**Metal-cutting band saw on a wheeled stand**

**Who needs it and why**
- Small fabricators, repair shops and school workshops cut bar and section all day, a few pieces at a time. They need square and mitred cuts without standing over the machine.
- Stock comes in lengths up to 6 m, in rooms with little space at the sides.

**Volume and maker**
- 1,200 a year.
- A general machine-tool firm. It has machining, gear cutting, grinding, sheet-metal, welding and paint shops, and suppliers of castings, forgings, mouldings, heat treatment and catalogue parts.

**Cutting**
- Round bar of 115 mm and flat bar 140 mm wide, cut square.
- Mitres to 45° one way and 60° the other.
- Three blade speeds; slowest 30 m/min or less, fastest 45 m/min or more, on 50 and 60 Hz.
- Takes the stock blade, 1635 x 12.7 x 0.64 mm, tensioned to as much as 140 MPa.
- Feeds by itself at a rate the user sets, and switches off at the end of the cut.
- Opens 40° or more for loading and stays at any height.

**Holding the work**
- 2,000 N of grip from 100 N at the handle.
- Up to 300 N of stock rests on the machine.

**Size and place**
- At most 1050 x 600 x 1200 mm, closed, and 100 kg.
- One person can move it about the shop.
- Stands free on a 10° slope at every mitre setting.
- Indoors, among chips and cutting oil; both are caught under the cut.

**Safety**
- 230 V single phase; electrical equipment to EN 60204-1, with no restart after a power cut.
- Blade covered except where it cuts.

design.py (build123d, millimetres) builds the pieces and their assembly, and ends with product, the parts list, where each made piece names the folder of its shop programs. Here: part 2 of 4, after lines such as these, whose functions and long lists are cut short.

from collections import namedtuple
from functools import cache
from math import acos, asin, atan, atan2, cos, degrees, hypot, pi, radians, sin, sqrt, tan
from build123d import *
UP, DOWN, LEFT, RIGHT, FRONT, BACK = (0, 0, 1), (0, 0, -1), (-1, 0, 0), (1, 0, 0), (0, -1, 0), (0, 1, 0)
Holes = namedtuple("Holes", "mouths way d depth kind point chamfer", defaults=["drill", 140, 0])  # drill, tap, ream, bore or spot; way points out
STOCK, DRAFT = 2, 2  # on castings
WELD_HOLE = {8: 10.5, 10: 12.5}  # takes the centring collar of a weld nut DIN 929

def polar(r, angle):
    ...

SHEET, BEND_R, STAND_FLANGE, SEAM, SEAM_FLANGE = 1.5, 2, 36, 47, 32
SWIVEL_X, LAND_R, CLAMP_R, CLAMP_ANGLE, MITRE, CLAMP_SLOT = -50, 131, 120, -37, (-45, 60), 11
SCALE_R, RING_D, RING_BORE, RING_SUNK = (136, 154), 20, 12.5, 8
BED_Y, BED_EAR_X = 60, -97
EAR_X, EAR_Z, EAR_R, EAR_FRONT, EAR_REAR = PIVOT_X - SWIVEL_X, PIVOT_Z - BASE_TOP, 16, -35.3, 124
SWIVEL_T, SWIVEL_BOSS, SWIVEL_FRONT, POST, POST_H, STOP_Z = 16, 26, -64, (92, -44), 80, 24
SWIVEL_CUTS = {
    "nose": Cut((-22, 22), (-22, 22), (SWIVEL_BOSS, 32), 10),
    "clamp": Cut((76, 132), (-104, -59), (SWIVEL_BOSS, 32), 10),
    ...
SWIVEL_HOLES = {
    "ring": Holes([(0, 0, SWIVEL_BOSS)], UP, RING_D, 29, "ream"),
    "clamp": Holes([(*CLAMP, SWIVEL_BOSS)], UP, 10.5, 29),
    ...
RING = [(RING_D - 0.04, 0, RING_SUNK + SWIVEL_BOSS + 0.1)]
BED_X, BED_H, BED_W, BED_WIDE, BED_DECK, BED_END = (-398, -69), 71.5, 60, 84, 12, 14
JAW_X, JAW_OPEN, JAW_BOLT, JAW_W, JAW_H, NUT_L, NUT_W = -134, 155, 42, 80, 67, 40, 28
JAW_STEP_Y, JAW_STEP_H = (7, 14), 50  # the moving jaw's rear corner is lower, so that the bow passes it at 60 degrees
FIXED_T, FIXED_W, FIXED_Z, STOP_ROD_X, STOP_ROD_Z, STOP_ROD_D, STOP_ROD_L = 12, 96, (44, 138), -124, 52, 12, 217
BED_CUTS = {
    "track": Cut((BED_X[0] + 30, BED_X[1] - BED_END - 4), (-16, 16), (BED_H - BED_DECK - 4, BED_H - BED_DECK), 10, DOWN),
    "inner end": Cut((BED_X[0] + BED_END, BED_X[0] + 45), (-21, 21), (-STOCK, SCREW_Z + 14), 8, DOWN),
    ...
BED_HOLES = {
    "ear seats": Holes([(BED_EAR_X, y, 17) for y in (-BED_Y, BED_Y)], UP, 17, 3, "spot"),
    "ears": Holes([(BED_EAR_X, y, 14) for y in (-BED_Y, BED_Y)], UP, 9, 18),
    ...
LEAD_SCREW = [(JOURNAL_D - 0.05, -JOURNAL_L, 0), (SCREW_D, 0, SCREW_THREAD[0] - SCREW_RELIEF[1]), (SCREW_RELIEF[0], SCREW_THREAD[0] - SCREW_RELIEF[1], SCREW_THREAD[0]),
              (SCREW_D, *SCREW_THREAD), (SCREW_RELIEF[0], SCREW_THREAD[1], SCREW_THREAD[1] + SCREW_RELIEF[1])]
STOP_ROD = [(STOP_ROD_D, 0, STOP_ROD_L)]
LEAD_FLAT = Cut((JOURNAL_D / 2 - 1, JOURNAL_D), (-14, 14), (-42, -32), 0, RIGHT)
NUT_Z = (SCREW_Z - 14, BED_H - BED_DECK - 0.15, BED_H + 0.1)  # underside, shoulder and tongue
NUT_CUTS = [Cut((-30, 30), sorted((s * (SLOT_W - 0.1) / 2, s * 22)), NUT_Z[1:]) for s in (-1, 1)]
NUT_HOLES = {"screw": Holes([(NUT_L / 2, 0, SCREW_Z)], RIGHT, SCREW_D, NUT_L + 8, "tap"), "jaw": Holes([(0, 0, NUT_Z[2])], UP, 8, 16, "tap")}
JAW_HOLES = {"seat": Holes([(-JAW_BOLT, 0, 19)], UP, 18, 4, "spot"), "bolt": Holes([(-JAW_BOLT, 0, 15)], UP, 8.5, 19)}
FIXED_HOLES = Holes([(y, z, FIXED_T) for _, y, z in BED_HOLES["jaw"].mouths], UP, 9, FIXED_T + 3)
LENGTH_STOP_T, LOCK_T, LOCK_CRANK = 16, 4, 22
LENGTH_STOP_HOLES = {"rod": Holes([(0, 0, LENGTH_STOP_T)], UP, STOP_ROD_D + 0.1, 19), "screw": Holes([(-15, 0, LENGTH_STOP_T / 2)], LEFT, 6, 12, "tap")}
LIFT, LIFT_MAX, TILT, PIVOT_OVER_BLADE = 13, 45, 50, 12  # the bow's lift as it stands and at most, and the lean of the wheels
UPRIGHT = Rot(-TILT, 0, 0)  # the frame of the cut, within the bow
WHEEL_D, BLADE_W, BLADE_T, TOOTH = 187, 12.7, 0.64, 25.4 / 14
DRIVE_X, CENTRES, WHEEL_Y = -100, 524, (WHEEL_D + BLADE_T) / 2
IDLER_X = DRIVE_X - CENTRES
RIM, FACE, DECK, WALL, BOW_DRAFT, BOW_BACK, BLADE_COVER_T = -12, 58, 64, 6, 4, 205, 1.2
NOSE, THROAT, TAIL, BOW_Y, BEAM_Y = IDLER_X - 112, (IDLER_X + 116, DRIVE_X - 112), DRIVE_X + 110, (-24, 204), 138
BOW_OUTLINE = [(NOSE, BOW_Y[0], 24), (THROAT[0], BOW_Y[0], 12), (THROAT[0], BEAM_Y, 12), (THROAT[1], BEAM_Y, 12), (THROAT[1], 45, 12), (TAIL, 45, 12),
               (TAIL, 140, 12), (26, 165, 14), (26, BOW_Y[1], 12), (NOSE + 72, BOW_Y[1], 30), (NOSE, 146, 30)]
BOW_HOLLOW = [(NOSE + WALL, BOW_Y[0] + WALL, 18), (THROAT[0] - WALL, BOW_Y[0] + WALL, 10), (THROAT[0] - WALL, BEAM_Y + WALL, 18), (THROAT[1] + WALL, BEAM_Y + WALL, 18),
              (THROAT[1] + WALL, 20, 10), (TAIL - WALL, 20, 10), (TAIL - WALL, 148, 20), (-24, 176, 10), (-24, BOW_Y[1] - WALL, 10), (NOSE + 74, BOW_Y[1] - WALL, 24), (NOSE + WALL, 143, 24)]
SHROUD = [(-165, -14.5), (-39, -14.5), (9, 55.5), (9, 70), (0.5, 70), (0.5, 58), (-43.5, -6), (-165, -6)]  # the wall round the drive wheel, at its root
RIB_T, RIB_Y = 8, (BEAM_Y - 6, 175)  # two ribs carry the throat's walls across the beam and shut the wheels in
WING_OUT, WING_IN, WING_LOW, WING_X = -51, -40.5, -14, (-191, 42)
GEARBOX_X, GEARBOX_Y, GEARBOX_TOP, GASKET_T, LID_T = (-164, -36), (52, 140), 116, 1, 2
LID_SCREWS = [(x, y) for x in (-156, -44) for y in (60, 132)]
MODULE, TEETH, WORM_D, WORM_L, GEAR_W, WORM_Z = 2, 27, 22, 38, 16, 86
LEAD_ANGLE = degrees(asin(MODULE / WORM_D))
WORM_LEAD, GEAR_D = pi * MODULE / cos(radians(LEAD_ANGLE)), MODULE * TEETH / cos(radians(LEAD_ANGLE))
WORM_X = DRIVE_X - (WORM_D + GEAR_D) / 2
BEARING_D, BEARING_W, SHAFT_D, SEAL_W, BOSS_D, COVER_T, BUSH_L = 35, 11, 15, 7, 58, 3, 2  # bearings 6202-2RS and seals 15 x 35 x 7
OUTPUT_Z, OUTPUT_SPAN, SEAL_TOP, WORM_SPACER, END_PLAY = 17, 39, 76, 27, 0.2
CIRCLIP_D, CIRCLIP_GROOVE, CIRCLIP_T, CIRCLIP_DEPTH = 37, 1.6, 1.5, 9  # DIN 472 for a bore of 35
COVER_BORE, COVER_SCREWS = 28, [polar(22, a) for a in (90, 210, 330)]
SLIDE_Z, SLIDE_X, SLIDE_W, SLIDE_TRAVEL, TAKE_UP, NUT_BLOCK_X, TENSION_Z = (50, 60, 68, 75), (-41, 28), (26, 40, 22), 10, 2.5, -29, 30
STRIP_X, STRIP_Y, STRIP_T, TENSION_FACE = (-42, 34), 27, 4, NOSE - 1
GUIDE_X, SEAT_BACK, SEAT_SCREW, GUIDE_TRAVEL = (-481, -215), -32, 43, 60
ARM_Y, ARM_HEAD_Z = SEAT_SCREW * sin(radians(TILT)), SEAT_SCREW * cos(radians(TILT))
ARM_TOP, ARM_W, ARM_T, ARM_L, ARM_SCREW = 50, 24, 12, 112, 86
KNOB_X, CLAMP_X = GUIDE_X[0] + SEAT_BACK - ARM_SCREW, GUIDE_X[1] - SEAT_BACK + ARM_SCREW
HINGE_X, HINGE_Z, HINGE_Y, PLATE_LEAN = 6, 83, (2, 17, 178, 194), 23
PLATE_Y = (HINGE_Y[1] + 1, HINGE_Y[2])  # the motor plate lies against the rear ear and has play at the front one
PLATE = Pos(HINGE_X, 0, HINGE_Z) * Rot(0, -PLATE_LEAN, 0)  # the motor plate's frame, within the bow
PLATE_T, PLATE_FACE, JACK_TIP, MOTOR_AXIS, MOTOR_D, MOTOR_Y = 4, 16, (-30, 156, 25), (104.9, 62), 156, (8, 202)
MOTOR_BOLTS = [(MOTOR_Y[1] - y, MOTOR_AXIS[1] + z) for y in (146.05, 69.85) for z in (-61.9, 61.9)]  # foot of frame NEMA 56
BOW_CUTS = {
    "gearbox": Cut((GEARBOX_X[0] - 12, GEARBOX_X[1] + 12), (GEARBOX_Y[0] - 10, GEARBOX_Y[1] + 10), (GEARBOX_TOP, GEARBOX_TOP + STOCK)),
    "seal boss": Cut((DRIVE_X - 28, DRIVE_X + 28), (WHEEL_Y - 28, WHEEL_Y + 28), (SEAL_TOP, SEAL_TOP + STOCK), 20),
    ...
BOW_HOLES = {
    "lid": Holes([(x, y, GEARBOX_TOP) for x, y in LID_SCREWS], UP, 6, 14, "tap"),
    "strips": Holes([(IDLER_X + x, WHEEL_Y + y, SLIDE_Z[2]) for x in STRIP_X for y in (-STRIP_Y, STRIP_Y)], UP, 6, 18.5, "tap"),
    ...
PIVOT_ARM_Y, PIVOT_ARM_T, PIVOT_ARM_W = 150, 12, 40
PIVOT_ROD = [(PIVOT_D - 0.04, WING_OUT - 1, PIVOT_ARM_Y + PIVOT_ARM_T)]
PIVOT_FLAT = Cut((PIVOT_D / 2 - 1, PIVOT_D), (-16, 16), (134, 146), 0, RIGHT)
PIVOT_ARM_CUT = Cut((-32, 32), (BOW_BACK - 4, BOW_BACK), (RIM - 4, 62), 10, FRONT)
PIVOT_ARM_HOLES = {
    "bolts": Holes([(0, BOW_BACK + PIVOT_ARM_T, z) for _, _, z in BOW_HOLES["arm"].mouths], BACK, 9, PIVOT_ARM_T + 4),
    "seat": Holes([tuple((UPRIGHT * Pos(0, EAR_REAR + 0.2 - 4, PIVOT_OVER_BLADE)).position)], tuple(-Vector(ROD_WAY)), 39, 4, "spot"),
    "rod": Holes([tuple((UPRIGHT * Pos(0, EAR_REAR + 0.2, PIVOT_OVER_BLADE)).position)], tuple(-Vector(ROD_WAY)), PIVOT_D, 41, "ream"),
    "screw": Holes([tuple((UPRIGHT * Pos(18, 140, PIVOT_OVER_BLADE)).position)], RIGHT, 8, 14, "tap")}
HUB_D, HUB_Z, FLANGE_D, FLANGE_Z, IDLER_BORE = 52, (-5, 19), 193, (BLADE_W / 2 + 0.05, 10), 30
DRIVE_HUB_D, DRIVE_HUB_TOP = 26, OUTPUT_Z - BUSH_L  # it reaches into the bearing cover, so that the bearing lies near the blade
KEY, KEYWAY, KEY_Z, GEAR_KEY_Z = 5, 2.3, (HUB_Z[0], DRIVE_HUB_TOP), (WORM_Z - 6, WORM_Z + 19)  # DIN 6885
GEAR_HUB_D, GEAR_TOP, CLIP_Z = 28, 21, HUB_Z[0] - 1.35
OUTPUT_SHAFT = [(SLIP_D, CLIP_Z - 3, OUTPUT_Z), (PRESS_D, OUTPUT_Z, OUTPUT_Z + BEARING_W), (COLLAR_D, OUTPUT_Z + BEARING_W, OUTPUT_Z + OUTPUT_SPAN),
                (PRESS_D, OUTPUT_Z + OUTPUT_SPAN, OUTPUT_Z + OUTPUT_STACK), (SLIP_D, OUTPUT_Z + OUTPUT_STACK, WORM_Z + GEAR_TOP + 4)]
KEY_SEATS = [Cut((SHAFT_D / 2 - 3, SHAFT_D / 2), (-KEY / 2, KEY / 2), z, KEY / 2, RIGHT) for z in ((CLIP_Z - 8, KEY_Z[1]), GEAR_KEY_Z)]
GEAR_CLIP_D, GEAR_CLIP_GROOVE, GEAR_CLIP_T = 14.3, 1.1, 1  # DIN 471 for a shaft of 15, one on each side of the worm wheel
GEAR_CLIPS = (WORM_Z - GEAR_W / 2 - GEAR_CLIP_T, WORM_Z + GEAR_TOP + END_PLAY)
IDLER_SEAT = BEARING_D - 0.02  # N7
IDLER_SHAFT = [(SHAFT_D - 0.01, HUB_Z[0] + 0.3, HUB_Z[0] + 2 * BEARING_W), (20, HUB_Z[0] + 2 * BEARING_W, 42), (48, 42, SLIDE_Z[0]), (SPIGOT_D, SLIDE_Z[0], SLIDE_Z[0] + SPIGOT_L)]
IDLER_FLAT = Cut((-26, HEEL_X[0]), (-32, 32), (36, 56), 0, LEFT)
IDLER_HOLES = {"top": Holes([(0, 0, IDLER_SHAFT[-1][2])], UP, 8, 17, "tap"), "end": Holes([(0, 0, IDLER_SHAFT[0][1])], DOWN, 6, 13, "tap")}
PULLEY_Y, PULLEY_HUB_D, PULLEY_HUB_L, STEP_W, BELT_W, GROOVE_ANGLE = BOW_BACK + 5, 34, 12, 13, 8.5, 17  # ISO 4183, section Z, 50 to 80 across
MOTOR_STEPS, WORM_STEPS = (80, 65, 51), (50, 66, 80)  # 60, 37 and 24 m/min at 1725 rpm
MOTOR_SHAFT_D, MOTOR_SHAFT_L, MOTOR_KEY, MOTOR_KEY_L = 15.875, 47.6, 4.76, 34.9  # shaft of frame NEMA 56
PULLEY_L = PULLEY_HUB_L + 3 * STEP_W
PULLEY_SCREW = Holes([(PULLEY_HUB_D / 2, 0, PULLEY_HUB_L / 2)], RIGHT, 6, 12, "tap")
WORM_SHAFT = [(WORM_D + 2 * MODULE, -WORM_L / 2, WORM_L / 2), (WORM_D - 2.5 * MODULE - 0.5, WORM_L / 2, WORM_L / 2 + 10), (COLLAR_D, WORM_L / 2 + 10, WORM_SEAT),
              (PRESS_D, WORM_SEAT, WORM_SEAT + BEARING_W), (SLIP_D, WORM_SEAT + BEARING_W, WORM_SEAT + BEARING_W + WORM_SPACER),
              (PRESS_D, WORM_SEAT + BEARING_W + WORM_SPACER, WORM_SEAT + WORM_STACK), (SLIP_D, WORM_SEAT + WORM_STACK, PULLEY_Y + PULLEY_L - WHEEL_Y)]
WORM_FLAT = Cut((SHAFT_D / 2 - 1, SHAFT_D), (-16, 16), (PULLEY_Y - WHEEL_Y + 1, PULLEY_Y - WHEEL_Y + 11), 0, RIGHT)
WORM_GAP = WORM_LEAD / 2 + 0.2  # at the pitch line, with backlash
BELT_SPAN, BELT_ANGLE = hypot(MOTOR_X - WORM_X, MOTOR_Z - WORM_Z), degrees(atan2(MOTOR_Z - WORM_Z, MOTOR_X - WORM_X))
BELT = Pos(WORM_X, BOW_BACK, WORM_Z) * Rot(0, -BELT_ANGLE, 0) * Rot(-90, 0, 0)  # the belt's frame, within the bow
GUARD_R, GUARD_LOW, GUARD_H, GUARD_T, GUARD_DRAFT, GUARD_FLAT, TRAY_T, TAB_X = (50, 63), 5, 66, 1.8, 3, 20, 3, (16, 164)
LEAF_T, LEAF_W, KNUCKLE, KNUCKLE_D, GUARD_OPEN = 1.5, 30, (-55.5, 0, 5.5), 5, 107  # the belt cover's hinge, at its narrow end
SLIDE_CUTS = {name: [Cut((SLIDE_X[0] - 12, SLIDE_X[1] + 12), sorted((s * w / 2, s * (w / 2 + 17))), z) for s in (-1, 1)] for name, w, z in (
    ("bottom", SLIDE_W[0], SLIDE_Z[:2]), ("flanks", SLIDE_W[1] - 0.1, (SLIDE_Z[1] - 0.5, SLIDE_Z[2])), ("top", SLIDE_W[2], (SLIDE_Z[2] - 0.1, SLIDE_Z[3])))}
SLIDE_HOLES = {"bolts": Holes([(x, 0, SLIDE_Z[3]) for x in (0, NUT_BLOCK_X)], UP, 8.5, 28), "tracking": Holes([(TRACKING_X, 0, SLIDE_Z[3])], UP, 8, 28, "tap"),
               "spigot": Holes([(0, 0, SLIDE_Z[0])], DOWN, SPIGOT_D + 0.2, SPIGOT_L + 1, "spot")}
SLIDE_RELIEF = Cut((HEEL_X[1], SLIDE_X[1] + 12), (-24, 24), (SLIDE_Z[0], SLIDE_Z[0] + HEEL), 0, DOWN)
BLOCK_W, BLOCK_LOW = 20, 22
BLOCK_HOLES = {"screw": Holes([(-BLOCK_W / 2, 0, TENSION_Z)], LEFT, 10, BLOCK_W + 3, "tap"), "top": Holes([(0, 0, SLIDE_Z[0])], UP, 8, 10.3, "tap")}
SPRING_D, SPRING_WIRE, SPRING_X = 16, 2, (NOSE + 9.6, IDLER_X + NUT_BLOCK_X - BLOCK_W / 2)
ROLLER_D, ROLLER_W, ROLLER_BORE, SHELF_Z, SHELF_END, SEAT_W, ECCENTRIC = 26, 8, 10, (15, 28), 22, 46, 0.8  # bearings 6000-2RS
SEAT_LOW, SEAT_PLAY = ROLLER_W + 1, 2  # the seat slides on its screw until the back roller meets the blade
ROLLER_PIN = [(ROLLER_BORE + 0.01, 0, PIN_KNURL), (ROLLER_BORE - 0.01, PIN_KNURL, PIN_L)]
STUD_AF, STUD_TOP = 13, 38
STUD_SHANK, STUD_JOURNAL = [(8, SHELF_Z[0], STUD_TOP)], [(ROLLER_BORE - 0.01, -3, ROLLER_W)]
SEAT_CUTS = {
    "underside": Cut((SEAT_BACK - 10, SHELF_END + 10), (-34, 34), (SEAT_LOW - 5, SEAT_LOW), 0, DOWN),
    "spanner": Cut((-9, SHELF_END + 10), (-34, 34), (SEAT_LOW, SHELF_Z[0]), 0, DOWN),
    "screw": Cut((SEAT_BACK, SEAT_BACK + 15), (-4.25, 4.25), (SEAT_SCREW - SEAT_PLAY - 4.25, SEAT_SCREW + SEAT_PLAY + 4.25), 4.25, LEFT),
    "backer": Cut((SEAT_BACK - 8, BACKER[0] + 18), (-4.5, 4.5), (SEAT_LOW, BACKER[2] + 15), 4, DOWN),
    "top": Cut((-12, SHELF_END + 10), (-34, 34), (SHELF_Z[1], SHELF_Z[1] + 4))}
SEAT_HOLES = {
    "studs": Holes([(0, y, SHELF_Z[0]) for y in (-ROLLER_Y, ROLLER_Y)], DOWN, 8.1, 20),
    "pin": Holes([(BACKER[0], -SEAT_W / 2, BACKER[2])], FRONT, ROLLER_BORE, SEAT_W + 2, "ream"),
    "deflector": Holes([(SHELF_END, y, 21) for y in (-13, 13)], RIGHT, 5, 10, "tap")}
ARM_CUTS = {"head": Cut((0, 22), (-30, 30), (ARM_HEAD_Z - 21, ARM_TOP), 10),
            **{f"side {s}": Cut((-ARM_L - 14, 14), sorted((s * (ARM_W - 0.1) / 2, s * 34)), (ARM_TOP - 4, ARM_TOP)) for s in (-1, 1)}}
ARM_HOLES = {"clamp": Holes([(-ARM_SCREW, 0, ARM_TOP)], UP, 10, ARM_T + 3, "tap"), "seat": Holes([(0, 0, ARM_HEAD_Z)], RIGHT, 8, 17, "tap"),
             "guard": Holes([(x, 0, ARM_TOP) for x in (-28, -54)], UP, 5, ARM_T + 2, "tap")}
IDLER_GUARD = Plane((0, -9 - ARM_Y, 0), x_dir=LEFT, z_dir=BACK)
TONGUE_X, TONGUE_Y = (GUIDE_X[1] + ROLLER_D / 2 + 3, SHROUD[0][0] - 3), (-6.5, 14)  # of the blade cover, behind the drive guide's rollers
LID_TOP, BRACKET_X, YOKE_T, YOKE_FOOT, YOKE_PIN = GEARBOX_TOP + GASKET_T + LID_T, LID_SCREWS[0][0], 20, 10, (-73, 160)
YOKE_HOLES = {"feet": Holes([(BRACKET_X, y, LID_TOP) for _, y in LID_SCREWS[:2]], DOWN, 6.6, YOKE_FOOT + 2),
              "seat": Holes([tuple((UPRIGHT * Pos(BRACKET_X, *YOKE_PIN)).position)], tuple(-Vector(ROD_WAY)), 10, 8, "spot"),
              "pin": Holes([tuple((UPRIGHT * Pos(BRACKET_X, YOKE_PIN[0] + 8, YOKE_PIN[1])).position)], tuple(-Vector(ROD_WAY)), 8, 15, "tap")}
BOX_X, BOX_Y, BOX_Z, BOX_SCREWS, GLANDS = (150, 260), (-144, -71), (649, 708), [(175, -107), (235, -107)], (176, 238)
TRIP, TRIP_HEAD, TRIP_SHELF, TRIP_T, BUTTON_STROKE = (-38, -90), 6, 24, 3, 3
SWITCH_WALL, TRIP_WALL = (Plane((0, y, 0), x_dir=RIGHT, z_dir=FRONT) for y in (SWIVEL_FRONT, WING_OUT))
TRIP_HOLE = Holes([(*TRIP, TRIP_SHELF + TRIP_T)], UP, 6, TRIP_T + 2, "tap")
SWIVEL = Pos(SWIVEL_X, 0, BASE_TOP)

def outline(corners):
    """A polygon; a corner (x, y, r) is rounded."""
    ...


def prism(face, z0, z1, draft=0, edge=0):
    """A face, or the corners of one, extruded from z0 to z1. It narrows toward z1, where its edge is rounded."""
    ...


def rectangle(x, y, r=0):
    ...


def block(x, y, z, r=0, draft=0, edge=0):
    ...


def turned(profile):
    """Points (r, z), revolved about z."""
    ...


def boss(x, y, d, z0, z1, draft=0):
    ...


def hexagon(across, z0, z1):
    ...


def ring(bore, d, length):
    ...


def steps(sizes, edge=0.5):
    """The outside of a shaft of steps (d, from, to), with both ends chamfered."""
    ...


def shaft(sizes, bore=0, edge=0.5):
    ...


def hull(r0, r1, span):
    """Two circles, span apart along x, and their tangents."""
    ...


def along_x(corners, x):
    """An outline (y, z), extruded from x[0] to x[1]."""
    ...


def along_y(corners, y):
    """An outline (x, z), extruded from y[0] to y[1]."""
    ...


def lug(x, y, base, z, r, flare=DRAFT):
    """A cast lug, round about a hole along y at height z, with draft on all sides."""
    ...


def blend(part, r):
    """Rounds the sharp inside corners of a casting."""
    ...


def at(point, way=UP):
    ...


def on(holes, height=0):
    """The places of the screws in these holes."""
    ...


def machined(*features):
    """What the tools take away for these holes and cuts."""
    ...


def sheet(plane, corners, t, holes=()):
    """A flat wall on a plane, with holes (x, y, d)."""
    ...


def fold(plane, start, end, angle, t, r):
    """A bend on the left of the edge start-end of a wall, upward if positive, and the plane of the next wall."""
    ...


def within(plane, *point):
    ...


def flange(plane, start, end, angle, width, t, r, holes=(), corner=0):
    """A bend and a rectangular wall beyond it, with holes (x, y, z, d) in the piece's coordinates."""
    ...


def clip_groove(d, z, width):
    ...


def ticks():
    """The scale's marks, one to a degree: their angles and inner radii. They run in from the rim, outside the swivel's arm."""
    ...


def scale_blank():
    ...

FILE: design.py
def make_mitre_scale():
    with BuildPart() as part:
        add(scale_blank())
        add([Rot(0, 0, a) * block((r, SCALE_R[1] - 1), (-0.1, 0.1), (0.7, 1)) for a, r in ticks()], mode=Mode.SUBTRACT)
    return part.part


@cache
def swivel_casting():
    low, front, top = -STOCK, SWIVEL_FRONT - 3, SWIVEL_BOSS + STOCK
    with BuildPart() as part:
        add(prism([(0, -13), (100, front, 20), (EAR_X + 24, front, 8), (EAR_X + 24, EAR_REAR + 5, 8), (EAR_X - 28, EAR_REAR + 5, 10), (150, 60, 60), (0, 14)], low, SWIVEL_T, DRAFT))
        add(Rot(0, 0, CLAMP_ANGLE) * prism(hull(17, 16, CLAMP_R + 8), low, SWIVEL_BOSS - 2, DRAFT, 2))
        add(boss(0, 0, 31, SWIVEL_T, top, DRAFT))
        add(Rot(0, 0, CLAMP_ANGLE) * Pos(CLAMP_R, 0) * prism(hull(13, 10, 12), SWIVEL_T, top, DRAFT))
        add(boss(*POST, 26, SWIVEL_T - 2, POST_H + STOCK, DRAFT))
        add(block((138, EAR_X + 20), (front - 0.5, front + 37), (low, 33), 4, DRAFT, 2))
        add([lug(EAR_X, y, SWIVEL_T - 2, EAR_Z, EAR_R, 4) for y in ((EAR_FRONT - 4, EAR_FRONT + 22), (EAR_REAR - 22, EAR_REAR + 4))])
    return part.part


def make_swivel():
    with BuildPart() as part:
        add(swivel_casting())
        split(bisect_by=Plane.XY)
        add(machined(*SWIVEL_CUTS.values(), *SWIVEL_HOLES.values()), mode=Mode.SUBTRACT)
    return part.part


def make_locating_ring():
    return shaft(RING, RING_BORE)


def make_pointer():
    with BuildPart() as part:
        add(sheet(Plane.XY, [(-5, -5, 2), (8, -5), (8, 5), (-5, 5, 2)], 1, [(0, 0, 4.5)]))
        bend, wall = fold(Plane.XY, (8, 5), (8, -5), -90, 1, 1)
        add([bend, sheet(wall, [(0, 0), (10, 0), (10, 16), (5.5, 26.5), (4.5, 26.5), (0, 16)], 1)])
    return part.part


# ---- Vise
BED_SPREAD = (BED_H + STOCK) * tan(radians(DRAFT))
BED_HOLLOW = rectangle((BED_X[0] + BED_END + 4, BED_X[1] - BED_END + 2), (7 - BED_W / 2 - BED_SPREAD, BED_W / 2 + BED_SPREAD - 7), 9)


@cache
def bed_casting():
    (x0, x1), low, high = BED_X, -STOCK, BED_H + STOCK
    narrow, wide = BED_W / 2 + BED_SPREAD, BED_WIDE / 2 + BED_SPREAD
    half = [(x0 - 4, narrow, 6), (-170, narrow, 10), (-150, wide, 10), (x1 + 4, wide, 6)]
    with BuildPart() as part:
        add(prism([*half, *[(x, -y, r) for x, y, r in half[::-1]]], low, high, DRAFT))
        add(along_y([(x0 - 13, BED_H - 24), (x0 + 39, BED_H + 8), (x0 - 13, BED_H + 8)], (-50, 50)), mode=Mode.SUBTRACT)
        add(Pos(BED_EAR_X, -BED_Y) * Rot(0, 0, 90) * prism(hull(13, 13, 2 * BED_Y), low, 16, DRAFT))
        add(prism(BED_HOLLOW, low, BED_H - BED_DECK - STOCK, DRAFT, 4), mode=Mode.SUBTRACT)
    return blend(part, 3)


def make_vise_bed():
    with BuildPart() as part:
        add(bed_casting())
        split(bisect_by=Plane.XY)
        split(bisect_by=Plane.XY.offset(BED_H), keep=Keep.BOTTOM)
        add(machined(*BED_CUTS.values(), *BED_HOLES.values()), mode=Mode.SUBTRACT)
    return part.part


@cache
def fixed_jaw_casting():
    w, (z0, z1) = FIXED_W / 2, FIXED_Z
    return prism([(-w, z0, 4), (w, z0, 4), (w, z1 - 50, 12), (-2, z1, 12), (-w, z1, 4)], -STOCK, FIXED_T + STOCK, DRAFT)


def make_fixed_jaw():
    with BuildPart() as part:
        add(fixed_jaw_casting())
        split(bisect_by=Plane.XY)
        split(bisect_by=Plane.XY.offset(FIXED_T), keep=Keep.BOTTOM)
        add(machined(FIXED_HOLES), mode=Mode.SUBTRACT)
    return part.part


@cache
def moving_jaw_casting():
    w = JAW_W / 2
    with BuildPart() as part:
        add(block((-13, 4), (-w - 1, w + 1), (-STOCK, JAW_H), 3, DRAFT, 2))
        add(prism([(-8, -w + 4), (-8, w - 4), (-JAW_BOLT - 22, 16, 14), (-JAW_BOLT - 22, -16, 14)], -STOCK, 17, DRAFT))
        for y in (-19, 19):
            add(along_y([(-8, 15), (-8, JAW_H - 3), (-34, 15)], (y - 6, y + 6)) & block((-40, 0), (y - 4.5, y + 4.5), (15, JAW_H), draft=DRAFT))
        add(along_x([(JAW_STEP_Y[0], JAW_H), (JAW_STEP_Y[1], JAW_STEP_H, 3), (JAW_W, JAW_STEP_H), (JAW_W, JAW_H)], (-JAW_BOLT, 5)), mode=Mode.SUBTRACT)
    return part.part


def make_moving_jaw():
    with BuildPart() as part:
        add(moving_jaw_casting())
        split(bisect_by=Plane.XY)
        split(bisect_by=Plane.YZ, keep=Keep.BOTTOM)
        add(machined(*JAW_HOLES.values()), mode=Mode.SUBTRACT)
    return part.part


def make_vise_nut():
    with BuildPart() as part:
        add(block((-NUT_L / 2, NUT_L / 2), (-NUT_W / 2, NUT_W / 2), NUT_Z[::2]))
        add(machined(*NUT_CUTS, *NUT_HOLES.values()), mode=Mode.SUBTRACT)
    return part.part


def make_lead_screw():
    with BuildPart() as part:
        add(shaft(LEAD_SCREW))
        add(machined(LEAD_FLAT), mode=Mode.SUBTRACT)
    return part.part


def make_stop_rod():
    return shaft(STOP_ROD)


@cache
def length_stop_casting():
    return prism(hull(15, 8, 58), 0, LENGTH_STOP_T, DRAFT, 2)


def make_length_stop():
    with BuildPart() as part:
        add(length_stop_casting())
        add(machined(*LENGTH_STOP_HOLES.values()), mode=Mode.SUBTRACT)
    return part.part


def make_lock_plate():
    """Turned up, its fork lies on the bow's wall and takes the lock screw, for transport."""
    t, crank = LOCK_T, LOCK_CRANK
    with BuildPart() as part:
        add(sheet(Plane.XY, [(-14, -14), (14, -14), (14, 13, 2), (-14, 13, 2)], t, [(0, 0, 9)]))
        bend, step = fold(Plane.XY, (14, -14), (-14, -14), 90, t, t)
        add([bend, sheet(step, rectangle((0, 28), (0, crank)), t)])
        bend, fork = fold(step, (0, crank), (28, crank), DRAFT + TILT - BOW_DRAFT - 90, t, t)
        add([bend, sheet(fork, [(0, 0), (28, 0), (28, 30, 2), (18, 30), (18, 15, 3.9), (10, 15, 3.9), (10, 30), (0, 30, 2)], t)])
    return part.part


# ---- Bow
def upright(y, z):
    """A point (y, z) of the upright frame, in the bow's."""
    return tuple((UPRIGHT * Pos(0, y, z)).position)[1:]


def on_wing(y, z):
    """The point of the upright plane y that lies at the bow's height z."""
    return (y + z * sin(radians(TILT))) / cos(radians(TILT)), z


def wing_wedge():
    """The slanted wing that carries the pivot, filled down to the rim."""
    return along_x([on_wing(WING_OUT, RIM), (59, RIM), (55, DECK), on_wing(WING_OUT, DECK)], WING_X) & block(WING_X, (-100, 70), (RIM, DECK), draft=DRAFT)

@cache
def bow_casting():
    (gx0, gx1), (gy0, gy1), inside, pad = GEARBOX_X, GEARBOX_Y, FACE - WALL, ARM_TOP - 3
    jack = (PLATE * Pos(JACK_TIP)).position
    with BuildPart() as hollow:
        add(prism(BOW_HOLLOW, RIM, inside, BOW_DRAFT, 4))
        add([boss(x, y, 22, FACE, RIM - 1, 1.5) for x, y, _ in BOW_HOLES["blade cover"].mouths + BOW_HOLES["cover knob"].mouths], mode=Mode.SUBTRACT)
        add([block((x, x + RIB_T), RIB_Y, (FACE, RIM - 1), 3, 1.2) for x in (THROAT[0] - RIB_T, THROAT[1])], mode=Mode.SUBTRACT)
    with BuildPart() as wing:
        add(wing_wedge())
        add(along_x([upright(WING_OUT, WING_LOW), upright(WING_IN, WING_LOW), on_wing(WING_IN, pad), (70, pad), (70, DECK), on_wing(WING_OUT, DECK)], WING_X), mode=Mode.INTERSECT)
        add(UPRIGHT * along_y([(-200, STOP_Z), (-124, STOP_Z, 8), (-100, -30), (-200, -30)], (WING_OUT - 5, WING_IN + 5)), mode=Mode.SUBTRACT)
        add(UPRIGHT * at((0, WING_OUT + 1, PIVOT_OVER_BLADE), FRONT) * boss(0, 0, 46, 0, 3, 55))
        add(UPRIGHT * at((0, WING_IN - 1, PIVOT_OVER_BLADE), BACK) * boss(0, 0, 43, 0, 8, 45))
    with BuildPart() as part:
        add(prism(BOW_OUTLINE, RIM, FACE, BOW_DRAFT, 6))
        add(lug(WORM_X, (gy1 - 8, BOW_BACK + 4.5), RIM, WORM_Z, BOSS_D / 2))
        add(block((-24, 24), (190, BOW_BACK + 3.5), (RIM, FACE - 4), 4, 1.5))
        add(block((TENSION_FACE - 4, NOSE + 12), (WHEEL_Y - 17, WHEEL_Y + 17), (RIM, TENSION_Z + 17), 6, DRAFT, 3))
        add(hollow.part, mode=Mode.SUBTRACT)
        add(block(THROAT, (BEAM_Y - 14, BEAM_Y + 17), (RIM, 36), 4, DRAFT), mode=Mode.SUBTRACT)  # room for the work under the beam
        add(block((THROAT[0] - 21, THROAT[0] + 14), (-12, 60), (RIM, inside), 5, DRAFT), mode=Mode.SUBTRACT)  # way out for blade and guide
        add(prism([(THROAT[1] - 12, 30, 5), (TAIL + 16, 30, 5), (TAIL + 16, 60, 5), (DRIVE_X, 60, 40), (THROAT[1] + 20, 77, 40), (THROAT[1] - 12, 77, 5)], RIM, inside, DRAFT), mode=Mode.SUBTRACT)
        add([wing.part, prism(SHROUD, inside + 1, RIM, 1.5)])
        add(block((gx0 - 2, gx1 + 2), (gy0 - 2, gy1 + 2), (inside + 1, GEARBOX_TOP + STOCK), 10, DRAFT))
        add(boss(gx1 - 4, JACK_TIP[1], 2 * (jack.X - gx1 + 4 + (jack.Z - FACE + 1) * tan(radians(PLATE_LEAN))), FACE - 1, jack.Z + 10, PLATE_LEAN))
        sump = [(gx0 + 7, gy0 + 22), (gx0 + 22, gy0 + 7), (gx1 - 22, gy0 + 7), (gx1 - 7, gy0 + 22), (gx1 - 7, gy1 - 22), (gx1 - 22, gy1 - 7), (gx0 + 22, gy1 - 7), (gx0 + 7, gy1 - 22)]
        add(prism([(*p, 8) for p in sump], GEARBOX_TOP + STOCK, FACE + 2, 1.5, 3), mode=Mode.SUBTRACT)
        add(boss(DRIVE_X, WHEEL_Y, 50, FACE, SEAL_TOP + STOCK, 3))
        add(boss(DRIVE_X, WHEEL_Y, BOSS_D + 2, inside + 1, OUTPUT_Z - STOCK, DRAFT))
        add([lug(HINGE_X, y, FACE - 2, HINGE_Z, 15) for y in ((HINGE_Y[0] - 3, HINGE_Y[1] + 3), (HINGE_Y[2] - 3, HINGE_Y[3] + 3))])
        add(block((IDLER_X - 52, IDLER_X + 44), (WHEEL_Y - 35, WHEEL_Y + 35), (FACE - 1, SLIDE_Z[2] + STOCK), 6, 3))
        add(block((KNOB_X - 15, KNOB_X + GUIDE_TRAVEL + 13), (ARM_Y - 14, ARM_Y + 14), (FACE - 1, DECK + STOCK), 13, 5))
        add(block((CLAMP_X - 13, CLAMP_X + 13), (ARM_Y - 12, ARM_Y + 12), (DECK - 1, DECK + 1 + STOCK), 11, 5))
        add(block((KNOB_X - 46, THROAT[0] - 10), (ARM_Y - 19, ARM_Y + 19), (inside + 1, pad), 6, 5))
    return part.part


def make_bow():
    with BuildPart() as part:
        add(bow_casting())
        add(machined(*BOW_CUTS.values()), mode=Mode.SUBTRACT)
        for holes in BOW_HOLES.values():
            add(machined(holes), mode=Mode.SUBTRACT)
        add(on(BOW_HOLES["worm"], -CIRCLIP_DEPTH)[0] * boss(0, 0, CIRCLIP_D, -CIRCLIP_GROOVE, 0), mode=Mode.SUBTRACT)
    return part.part


@cache
def pivot_arm_casting():
    y0, y1, back, half = PIVOT_ARM_Y, PIVOT_ARM_Y + PIVOT_ARM_T, BOW_BACK + PIVOT_ARM_T + STOCK, PIVOT_ARM_W / 2
    side = [(*upright(y0, -7), 2), (*upright(y1, -7), 2), (back, (back * cos(radians(TILT)) - y1) / sin(radians(TILT)), 14), (back, 52, 2),
            (BOW_BACK - STOCK, 52, 2), (BOW_BACK - STOCK, RIM - 2), (BOW_BACK + 1, RIM - 4), (BOW_BACK + 1, ((BOW_BACK + 1) * cos(radians(TILT)) - y0) / sin(radians(TILT)))]
    with BuildPart() as part:
        add([Plane.YZ * prism(side, 0, x, 1.5) for x in (half, -half)])
        add(UPRIGHT * at((0, y0 + 2, PIVOT_OVER_BLADE), FRONT) * turned([(0, 0), (18, 0), (18, y0 + 3 - EAR_REAR), (0, y0 + 4 - EAR_REAR)]))
    return blend(part, 2)


def make_pivot_arm():
    with BuildPart() as part:
        add(pivot_arm_casting())
        split(bisect_by=Plane.XZ.offset(-BOW_BACK - PIVOT_ARM_T))
        add(machined(PIVOT_ARM_CUT, *PIVOT_ARM_HOLES.values()), mode=Mode.SUBTRACT)
    return part.part


def make_pivot_rod():
    with BuildPart() as part:
        add(shaft(PIVOT_ROD, edge=1))
        add(machined(PIVOT_FLAT), mode=Mode.SUBTRACT)
    return part.part


def make_blade_cover():
    """Its tongue and lip guard the blade between drive guide and wheel. Its tail keeps clear of the pivot arm: drawn 20 toward the nose, it lifts off."""
    t, r, throat, plate = BLADE_COVER_T, 1.5, 181, Plane.XY.offset(-BLADE_COVER_T)
    (x0, x1), (y0, y1) = TONGUE_X, TONGUE_Y
    upper, lower = Vector(THROAT[1], 104), Vector(SHROUD[0])
    slant = [tuple(upper + (lower - upper).normalized() * s)[:2] for s in (0, 33, 70, 97)]
    tongue = [slant[3], (x0, y1, 2), (x0, y0), (lower.X, y0)]
    corners = [*BOW_OUTLINE[:2], (THROAT[0], throat), (THROAT[1], throat), slant[0], *tongue, SHROUD[0], (-43, lower.Y), (TAIL - 2, 60, 10), (TAIL - 2, 154, 10), (-22, 184, 10), (-22, BOW_Y[1], 6), *BOW_OUTLINE[9:]]
    screws = BOW_HOLES["blade cover"].mouths + BOW_HOLES["cover knob"].mouths
    with BuildPart() as part:
        add(sheet(plate, corners, t, [(x, y, 7) for x, y, _ in screws]))
        add(flange(plate, (THROAT[1] - 6, throat), (THROAT[0] + 6, throat), 90, 54, t, r, corner=4))
        bend, tab = fold(plate, slant[2], slant[1], 90, t, r)
        add([bend, sheet(tab, [(0, 0), (37, 0), (37, 56, 4), (16, 56, 4), (16, 24), (0, 8, 2)], t)])
        bend, lip = fold(plate, (x1, y0), (x0, y0), 90, t, r)
        add([bend, sheet(lip, [(0, 0), (x1 - x0, 0), (x1 - x0, 26, 4), (12, 26, 2), (12, 46, 2), (0, 46, 2)], t)])
    return part.part


def make_gearbox_lid():
    return sheet(Plane.XY, rectangle(GEARBOX_X, GEARBOX_Y, 8), LID_T, [(x, y, 6.6) for x, y in LID_SCREWS])


def make_gasket():
    (x0, x1), (y0, y1) = GEARBOX_X, GEARBOX_Y
    with BuildPart() as part:
        add(sheet(Plane.XY, rectangle(GEARBOX_X, GEARBOX_Y, 8), GASKET_T, [(x, y, 6.6) for x, y in LID_SCREWS]))
        add(block((x0 + 8, x1 - 8), (y0 + 8, y1 - 8), (0, GASKET_T), 22), mode=Mode.SUBTRACT)
    return part.part


def make_bearing_cover():
    with BuildPart() as part:
        add(ring(COVER_BORE, BOSS_D - 1, COVER_T))
        with Locations([(x, y, COVER_T) for x, y in COVER_SCREWS]):
            CounterSinkHole(4.5 / 2, 9 / 2, counter_sink_angle=90)
    return part.part


def make_worm_spacer():
    """Between the inner rings."""
    return ring(SHAFT_D + 0.1, 20, WORM_SPACER)


def make_bush():
    return ring(SHAFT_D + 0.1, 20, BUSH_L)


def make_worm_shaft():
    root, tip, flank = WORM_D / 2 - 1.25 * MODULE, WORM_D / 2 + MODULE + 0.5, tan(radians(20))
    gap = [(r, side * (WORM_GAP / 2 + (r - WORM_D / 2) * flank)) for r, side in ((root, -1), (tip, -1), (tip, 1), (root, 1))]
    with BuildPart() as turn:
        sweep(Plane.XZ * outline(gap), Edge.make_helix(WORM_LEAD, WORM_LEAD, WORM_D / 2), is_frenet=True)
    with BuildPart() as part:
        add(shaft(WORM_SHAFT))
        for k in range(-4, 3):
            add(Pos(0, 0, (k + 0.5) * WORM_LEAD) * turn.part, mode=Mode.SUBTRACT)
        add(machined(WORM_FLAT), mode=Mode.SUBTRACT)
    return part.part


def make_worm_wheel():
    """Hobbed straight through as a helical wheel, which beds in on the worm; keyed, and held between two circlips against end thrust."""
    pressure = atan(tan(radians(20)) / cos(radians(LEAD_ANGLE)))
    base, root, tip = GEAR_D / 2 * cos(pressure), GEAR_D / 2 - 1.25 * MODULE, GEAR_D / 2 + MODULE
    twist = degrees(GEAR_W * tan(radians(LEAD_ANGLE)) / (GEAR_D / 2))

    def half_tooth(r):
        roll = acos(min(base / r, 1))
        return 90 / TEETH + degrees(tan(pressure) - pressure - tan(roll) + roll)

    radii = [base + (tip - base) * k / 4 for k in range(5)]
    with BuildSketch() as section:
        with BuildLine():
            for k in range(TEETH):
                a, foot = k * 360 / TEETH - twist / 2, half_tooth(base)
                rise, fall = ([polar(r, a + s * half_tooth(r)) for r in radii] for s in (-1, 1))
                Line(polar(root, a - foot), rise[0])
                Spline(rise)
                RadiusArc(rise[-1], fall[-1], -tip)
                Spline(fall)
                Line(fall[0], polar(root, a + foot))
                RadiusArc(polar(root, a + foot), polar(root, a + 360 / TEETH - foot), -root)
        make_face()
    with BuildPart() as part:
        add(Pos(0, 0, -GEAR_W / 2) * Solid.extrude_linear_with_rotation(section.face(), (0, 0, 0), (0, 0, GEAR_W), twist))
        add(boss(0, 0, GEAR_HUB_D, GEAR_W / 2, GEAR_TOP))
        Hole(SHAFT_D / 2)
        add(keyway(SHAFT_D, KEY, (-GEAR_W / 2, GEAR_TOP)), mode=Mode.SUBTRACT)
    return part.part


def make_output_shaft():
    with BuildPart() as part:
        add(shaft(OUTPUT_SHAFT))
        add([clip_groove(12, CLIP_Z, 1.35), *[clip_groove(GEAR_CLIP_D, z, GEAR_CLIP_GROOVE) for z in GEAR_CLIPS], *machined(*KEY_SEATS)], mode=Mode.SUBTRACT)
    return part.part


WHEEL_BLANK = [(0, HUB_Z[0] - STOCK), (HUB_D / 2, HUB_Z[0] - STOCK), (HUB_D / 2 + 1, -1, 3), (82, -1, 3), (83, HUB_Z[0] - STOCK), (FLANGE_D / 2 + 1.5, HUB_Z[0] - STOCK),
               (FLANGE_D / 2 + 2, 2), (FLANGE_D / 2 + 1.5, FLANGE_Z[1] + STOCK), (83, FLANGE_Z[1] + STOCK), (82, 6, 3), (HUB_D / 2 + 3, 6, 3), (HUB_D / 2 + 2, HUB_Z[1] + STOCK), (0, HUB_Z[1] + STOCK)]


@cache
def wheel_casting():
    with BuildPart() as part:
        add(turned(WHEEL_BLANK))
        for a in (0, 120, 240):
            add([boss(*polar(55, a), 46, z, 2, 5) for z in (-8, 12)], mode=Mode.SUBTRACT)
    return part.part


def blade_wheel(hub_d, hub_top):
    r, big = WHEEL_D / 2, FLANGE_D / 2
    with BuildPart() as part:
        add(wheel_casting())
        add(turned([(0, HUB_Z[0]), (r, HUB_Z[0]), (r, FLANGE_Z[0]), (big, FLANGE_Z[0]), (big, FLANGE_Z[1]), (hub_d / 2, FLANGE_Z[1]), (hub_d / 2, hub_top), (0, hub_top)]), mode=Mode.INTERSECT)
    return part.part


def keyway(bore, width, z):
    return block((0, bore / 2 + KEYWAY), (-width / 2, width / 2), z)


def make_drive_wheel():
    with BuildPart() as part:
        add(blade_wheel(DRIVE_HUB_D, DRIVE_HUB_TOP))
        Hole(SHAFT_D / 2)
        add(keyway(SHAFT_D, KEY, HUB_Z), mode=Mode.SUBTRACT)
    return part.part


def make_idler_wheel():
    with BuildPart() as part:
        add(blade_wheel(HUB_D, HUB_Z[1]))
        Hole(IDLER_BORE / 2)
        add(boss(0, 0, IDLER_SEAT, HUB_Z[0], HUB_Z[0] + 2 * BEARING_W), mode=Mode.SUBTRACT)
    return part.part


def make_idler_shaft():
    with BuildPart() as part:
        add(shaft(IDLER_SHAFT))
        add(machined(IDLER_FLAT, *IDLER_HOLES.values()), mode=Mode.SUBTRACT)
    return part.part


def make_tension_slide():
    with BuildPart() as part:
        add(block(SLIDE_X, (-SLIDE_W[1] / 2, SLIDE_W[1] / 2), SLIDE_Z[::3]))
        add(machined(*sum(SLIDE_CUTS.values(), []), SLIDE_RELIEF, *SLIDE_HOLES.values()), mode=Mode.SUBTRACT)
    return part.part


def make_slide_strip():
    return sheet(Plane.XY, rectangle((-46, 46), (SLIDE_W[2] / 2 + 0.4 - STRIP_Y, 7), 2), STRIP_T, [(s * (STRIP_X[1] - STRIP_X[0]) / 2, 0, 6.6) for s in (-1, 1)])


def make_nut_block():
    with BuildPart() as part:
        add(block((-BLOCK_W / 2, BLOCK_W / 2), (-BLOCK_W / 2, BLOCK_W / 2), (BLOCK_LOW, SLIDE_Z[0])))
        add(machined(*BLOCK_HOLES.values()), mode=Mode.SUBTRACT)
    return part.part

def make_tension_spring():
    return ring(SPRING_D - 2 * SPRING_WIRE, SPRING_D, SPRING_X[1] - SPRING_X[0])


# ---- Blade guides
@cache
def arm_casting():
    top = ARM_TOP + STOCK
    with BuildPart() as part:
        add(block((-ARM_L, -4), (-14.5, 14.5), (top, ARM_TOP - ARM_T), 4, DRAFT))
        add(Rot(0, 0, 90) * Rot(180, 0, 0) * lug(0, (-14, 3.5), -top, -ARM_HEAD_Z, 16))
    return blend(part, 2)


def make_guide_arm():
    with BuildPart() as part:
        add(arm_casting())
        split(bisect_by=Plane.XY.offset(ARM_TOP), keep=Keep.BOTTOM)
        add(machined(*ARM_CUTS.values(), *ARM_HOLES.values()), mode=Mode.SUBTRACT)
    return part.part


@cache
def seat_casting():
    w, back, low = SEAT_W / 2, SEAT_BACK - STOCK, SEAT_LOW - 4
    with BuildPart() as part:
        add(Plane.YZ * prism([(-18, low + 1), (18, low + 1), (18, SEAT_SCREW + 18, 17.9), (-18, SEAT_SCREW + 18, 17.9)], back, SEAT_BACK + 14, DRAFT))
        add(Plane.YZ * prism(rectangle((-w, w), (low, SHELF_Z[1] + 3.5), 3), back, SHELF_END, DRAFT))
    return blend(part, 2)


def make_guide_seat():
    with BuildPart() as part:
        add(seat_casting())
        split(bisect_by=Plane.YZ.offset(SEAT_BACK))
        add(machined(*SEAT_CUTS.values(), *SEAT_HOLES.values()), mode=Mode.SUBTRACT)
    return part.part


def make_roller_pin():
    return shaft(ROLLER_PIN, edge=1)


def guide_stud(offset):
    with BuildPart() as part:
        add(hexagon(STUD_AF, ROLLER_W, SHELF_Z[0]))
        add(turned([(0, SHELF_Z[0]), (4, SHELF_Z[0]), *steps(STUD_SHANK)[2:], (0, STUD_TOP)]))
        add(Pos(offset, 0) * turned([(0, -3), *steps(STUD_JOURNAL)[:2], (STUD_JOURNAL[0][0] / 2, ROLLER_W), (0, ROLLER_W)]))
        add(Pos(offset, 0) * clip_groove(8, -1.05, 1.05), mode=Mode.SUBTRACT)
    return part.part


def make_guide_stud():
    return guide_stud(0)


def make_eccentric_stud():
    return guide_stud(ECCENTRIC)


def make_deflector():
    corners = [(-21, -10, 2), (-1.2, -10), (-1.2, 9), (1.2, 9), (1.2, -10), (21, -10, 2), (21, SHELF_Z[1], 4), (-21, SHELF_Z[1], 4)]
    return sheet(Plane.XY, corners, 2, [(y, z, 5.5) for _, y, z in SEAT_HOLES["deflector"].mouths])


def make_idler_guard():
    """A channel under the sliding guide arm; it covers the idle blade behind the guide."""
    t, low, high, near, far = SHEET, -7, ARM_TOP - ARM_T - SHEET - BEND_R, 2, GUIDE_TRAVEL + 4
    screws = [(x, y, ARM_TOP - ARM_T, 5.5) for x, y, _ in ARM_HOLES["guard"].mouths]
    with BuildPart() as part:
        add(sheet(IDLER_GUARD, rectangle((near, far), (low, high)), t))
        add(flange(IDLER_GUARD, (18, high), (far, high), 90, 48, t, BEND_R, screws, 3))
        add(flange(IDLER_GUARD, (far, low), (near, low), 90, 12, t, BEND_R, corner=3))
    return part.part


# ---- Belt drive
PLATE_WEB = Plane((PLATE_FACE, 0, 0), x_dir=FRONT, z_dir=LEFT)
PLATE_HOLES = {"front": Holes([(0, PLATE_Y[0], 0)], FRONT, 10.5, 7), "rear": Holes([(0, PLATE_Y[1], 0)], BACK, 10.5, 7)}


@cache
def motor_plate_blank():
    t, (y0, y1), low, high = PLATE_T, PLATE_Y, -13, 138
    holes = [*[(-y, z, 9) for y, z in MOTOR_BOLTS], (-JACK_TIP[1], JACK_TIP[2], WELD_HOLE[8])]
    with BuildPart() as part:
        add(sheet(PLATE_WEB, rectangle((2 * t - y1, -2 * t - y0), (low, high)), t, holes))
        add(flange(PLATE_WEB, (-2 * t - y0, high), (-2 * t - y0, low), 90, 21, t, t, corner=12))
        add(flange(PLATE_WEB, (2 * t - y1, low), (2 * t - y1, high), 90, 21, t, t, corner=12))
    return part.part


def make_motor_plate():
    with BuildPart() as part:
        add(motor_plate_blank())
        add(machined(*PLATE_HOLES.values()), mode=Mode.SUBTRACT)
    return part.part


def vee(d, z, over, under):
    """The section of a belt or its groove, about the datum diameter d."""
    return [(d / 2 + r, z + side * (BELT_W / 2 + r * tan(radians(GROOVE_ANGLE)))) for r, side in ((over, -1), (-under, -1), (-under, 1), (over, 1))]


def pulley_steps(sizes):
    return [(PULLEY_HUB_D, 0, PULLEY_HUB_L), *[(d + 4, PULLEY_HUB_L + k * STEP_W, PULLEY_HUB_L + (k + 1) * STEP_W) for k, d in enumerate(sizes)]]


def pulley_grooves(sizes):
    return [vee(d, PULLEY_HUB_L + (k + 0.5) * STEP_W, 2, 7) for k, d in enumerate(sizes)]


def pulley(sizes, bore):
    with BuildPart() as part:
        add(shaft(pulley_steps(sizes), bore))
        add([*map(turned, pulley_grooves(sizes)), *machined(PULLEY_SCREW)], mode=Mode.SUBTRACT)
    return part.part


def make_worm_pulley():
    return pulley(WORM_STEPS, SHAFT_D)


def make_motor_pulley():
    with BuildPart() as part:
        add(pulley(MOTOR_STEPS, MOTOR_SHAFT_D))
        add(keyway(MOTOR_SHAFT_D, MOTOR_KEY, (0, PULLEY_L)), mode=Mode.SUBTRACT)
    return part.part


def tray_tabs():
    """The tray's two long edges, each folded up to lie inside the belt cover: the bends and the tabs' planes."""
    a = degrees(acos((GUARD_R[0] - GUARD_R[1]) / BELT_SPAN))
    (x0, y0), (x1, y1) = (polar(r - 2 * TRAY_T, a) for r in GUARD_R)
    start, end = Vector(x0, y0), Vector(BELT_SPAN + x1, y1)
    a, b = (start + (end - start).normalized() * s for s in TAB_X)
    return [fold(Plane.XY, *edge, 90 + GUARD_DRAFT, TRAY_T, TRAY_T) for edge in (((a.X, a.Y), (b.X, b.Y)), ((b.X, -b.Y), (a.X, -a.Y)))]


TAB_L, FRONT_TAB = TAB_X[1] - TAB_X[0], tray_tabs()[1][1]
TAB_HOLE = Holes([tuple(FRONT_TAB.from_local_coords((14, 10, 0)))], tuple(-FRONT_TAB.z_dir), 5.4, TRAY_T + 1)  # for a clinch nut
GUARD_HOLE = TAB_HOLE._replace(mouths=[tuple(p.position) for p in on(TAB_HOLE, GUARD_T)], d=4.5)
GUARD_END = Pos(-GUARD_R[0], 0, 2 * TRAY_T) * Rot(0, GUARD_DRAFT, 0) * Pos(-GUARD_T, 0, 0)  # on the outside of the cover's flat end
TRAY_RIVETS = Holes([(-42, y, TRAY_T + LEAF_T) for y in (-8, 8)], UP, 3.1, 6)
GUARD_RIVETS = Holes([tuple((GUARD_END * Pos(-LEAF_T, y, 13)).position) for y in (-8, 8)], tuple(-Plane(GUARD_END).x_dir), 3.1, 6)


def guard_outline(grow, end=0):
    """Round about both pulleys, with a flat for the hinge at the narrow end."""
    (r0, r1), lean = (r + grow for r in GUARD_R), asin((GUARD_R[1] - GUARD_R[0]) / BELT_SPAN)
    half = [(x, r0 / cos(lean) + x * tan(lean), r) for x, r in ((-r0 - end, r0 - GUARD_FLAT / 2), (BELT_SPAN + r1, r1 - 1))]
    return [*half, *[(x, -y, r) for x, y, r in half[::-1]]]


def make_belt_tray():
    screws = [(*within(Plane(BELT), *mouth), 5.5) for mouth in BOW_HOLES["tray"].mouths]
    rivets = [(x, y, TRAY_RIVETS.d) for x, y, _ in TRAY_RIVETS.mouths]
    with BuildPart() as part:
        add(sheet(Plane.XY, guard_outline(-2 * TRAY_T, 4), TRAY_T, [(0, 0, BOSS_D), (BELT_SPAN, 0, 70), *screws, *rivets]))
        for bend, tab in tray_tabs():
            add([bend, sheet(tab, [(0, 0), (TAB_L, 0), (TAB_L, 17, 4), (0, 17, 4)], TRAY_T)])
        add(machined(TAB_HOLE), mode=Mode.SUBTRACT)
    return part.part


def guard_body(wall, low):
    """The inside of the belt cover, grown by wall, from the height low."""
    grow = (2 * TRAY_T - low) * tan(radians(GUARD_DRAFT)) + wall / cos(radians(GUARD_DRAFT))
    return prism(guard_outline(grow), low, GUARD_H - GUARD_T + wall, GUARD_DRAFT, 6 + wall)


def make_belt_cover():
    with BuildPart() as part:
        add(guard_body(GUARD_T, GUARD_LOW))
        add([guard_body(0, 0), *machined(GUARD_HOLE, GUARD_RIVETS)], mode=Mode.SUBTRACT)
    return part.part


# ---- Feed and switch
@cache
def cylinder_bracket_blank():
    (y0, y1), (y, z), foot = GEARBOX_Y, YOKE_PIN, LID_TOP + YOKE_FOOT
    corners = [(y0, LID_TOP), (y1, LID_TOP), (y1, foot), (y1 - 15, foot, 2), (*upright(y, z + 22), 4), (*upright(y, z - 12), 2), (y0 + 16, foot, 2), (y0, foot)]
    return sheet(Plane.YZ.offset(BRACKET_X - YOKE_T / 2), corners, YOKE_T)


def make_cylinder_bracket():
    with BuildPart() as part:
        add(cylinder_bracket_blank())
        add(machined(*YOKE_HOLES.values()), mode=Mode.SUBTRACT)
    return part.part


def make_switch_bracket():
    t, (x0, x1), low, mouths = 2, BOX_X, BOX_Z[0] + 2, [(SWIVEL * p).position for p in on(SWIVEL_HOLES["switch"])]
    with BuildPart() as part:
        add(sheet(SWITCH_WALL, [(x0, low), (x1, low), (x1, low + 24, 3), (x0, low + 24, 3)], t, [(p.X, p.Z, 6.6) for p in mouths]))
        add(flange(SWITCH_WALL, (x1, low), (x0, low), 90, SWIVEL_FRONT - BOX_Y[0] - 2 * t, t, t, [(x, y, BOX_Z[0], 5.5) for x, y in BOX_SCREWS], 4))
    return part.part


@cache
def trip_bracket_blank():
    t, (x, y), (sx, _, sz) = TRIP_T, TRIP, (UPRIGHT.inverse() * on(BOW_HOLES["trip"])[0]).position
    x0, x1, top = sx - 10, x + 10, TRIP_SHELF + t - 2 * t
    with BuildPart() as part:
        add(sheet(TRIP_WALL, [(x0, sz - 10, 3), (x1, sz - 10, 3), (x1, top), (x0, top)], t, [(sx, sz, 6.6)]))
        add(flange(TRIP_WALL, (x0, top), (x1, top), 90, WING_OUT - y + 10 - 2 * t, t, t, corner=4))
    return part.part


def make_trip_bracket():
    with BuildPart() as part:
        add(trip_bracket_blank())
        add(machined(TRIP_HOLE), mode=Mode.SUBTRACT)
    return part.part


# ---- Bought parts
HEADS = {4: (7, 2.8), 5: (8, 3.5), 6: (10, 4), 8: (13, 5.3), 10: (16, 6.4)}
NUTS, WASHERS = {6: 5.2, 8: 6.8, 10: 8.4}, {6: (6.4, 12, 1.6), 8: (8.4, 16, 1.6), 10: (10.5, 20, 2), 12: (13, 24, 2.5)}
WELD_NUTS = {8: (14, 6.5, 0.9), 10: (17, 8, 1.15)}


def fused(*solids, less=()):
    with BuildPart() as part:
        add(solids)
        for solid in less:
            add(solid, mode=Mode.SUBTRACT)
    return part.part


@cache
def bolt(d, length):
    return fused(hexagon(HEADS[d][0], 0, HEADS[d][1]), boss(0, 0, d, -length, 0))


@cache
def cap_screw(d, length):
    head = {6: 10, 8: 13, 12: 18}[d]
    return fused(boss(0, 0, head, 0, d), boss(0, 0, d, -length, 0), less=[hexagon(0.8 * d, d / 2, d)])


@cache
def pan_screw(d, length):
    r, k = {4: (4, 3.1), 5: (4.75, 3.7), 6: (6, 4.6)}[d]
    return turned([(0, -length), (d / 2, -length), (d / 2, 0), (r, 0), (r, k, k / 2), (0, k)])


@cache
def flat_screw(d, length):
    return turned([(0, -length), (d / 2, -length), (d / 2, -0.62 * d), (1.12 * d, 0), (0, 0)])


@cache
def set_screw(d, length):
    return fused(boss(0, 0, d, -length, 0), less=[hexagon(d / 2, -0.4 * d, 0)])


@cache
def nut(d, height=None):
    return fused(hexagon(HEADS[d][0], 0, height or NUTS[d]), less=[boss(0, 0, d, 0, 9)])


@cache
def lock_nut(d):
    return fused(nut(d), Pos(0, 0, NUTS[d]) * ring(d, HEADS[d][0] - 1, 0.3 * d))


@cache
def weld_nut(d):
    across, height, collar = WELD_NUTS[d]
    return fused(hexagon(across, 0, height), Pos(0, 0, -collar) * ring(d + 0.9, WELD_HOLE[d] - 0.1, collar), less=[boss(0, 0, d, 0, height)])


@cache
def rivet(grip):
    return turned([(0, -grip - 1.8), (2.6, -grip), (1.5, -grip), (1.5, 0), (2.6, 0), (0, 1.8)])


@cache
def washer(d):
    return ring(*WASHERS[d])


@cache
def e_clip(groove):
    d, t = {8: (16, 1), 10: (20, 1.2), 12: (23, 1.3)}[groove]
    return fused(ring(groove, d, t), less=[block((0, d), (-0.4 * groove, 0.4 * groove), (0, t))])


def circlip():
    lugs = [boss(13.5, y, 2.5, 0, CIRCLIP_T) for y in (-5.5, 5.5)]
    return fused(ring(BEARING_D - 4, CIRCLIP_D, CIRCLIP_T), block((11, 16), (-8, 8), (0, CIRCLIP_T), 2), less=[block((0, CIRCLIP_D), (-3, 3), (0, CIRCLIP_T)), *lugs])


def gear_circlip():
    t = GEAR_CLIP_T
    lugs = [boss(9, y, 1.7, 0, t) for y in (-2.6, 2.6)]
    return fused(ring(GEAR_CLIP_D, GEAR_CLIP_D + 4.4, t), block((7.2, 10.8), (-4.6, 4.6), (0, t), 1), less=[block((0, SHAFT_D), (-0.7, 0.7), (0, t)), *lugs])
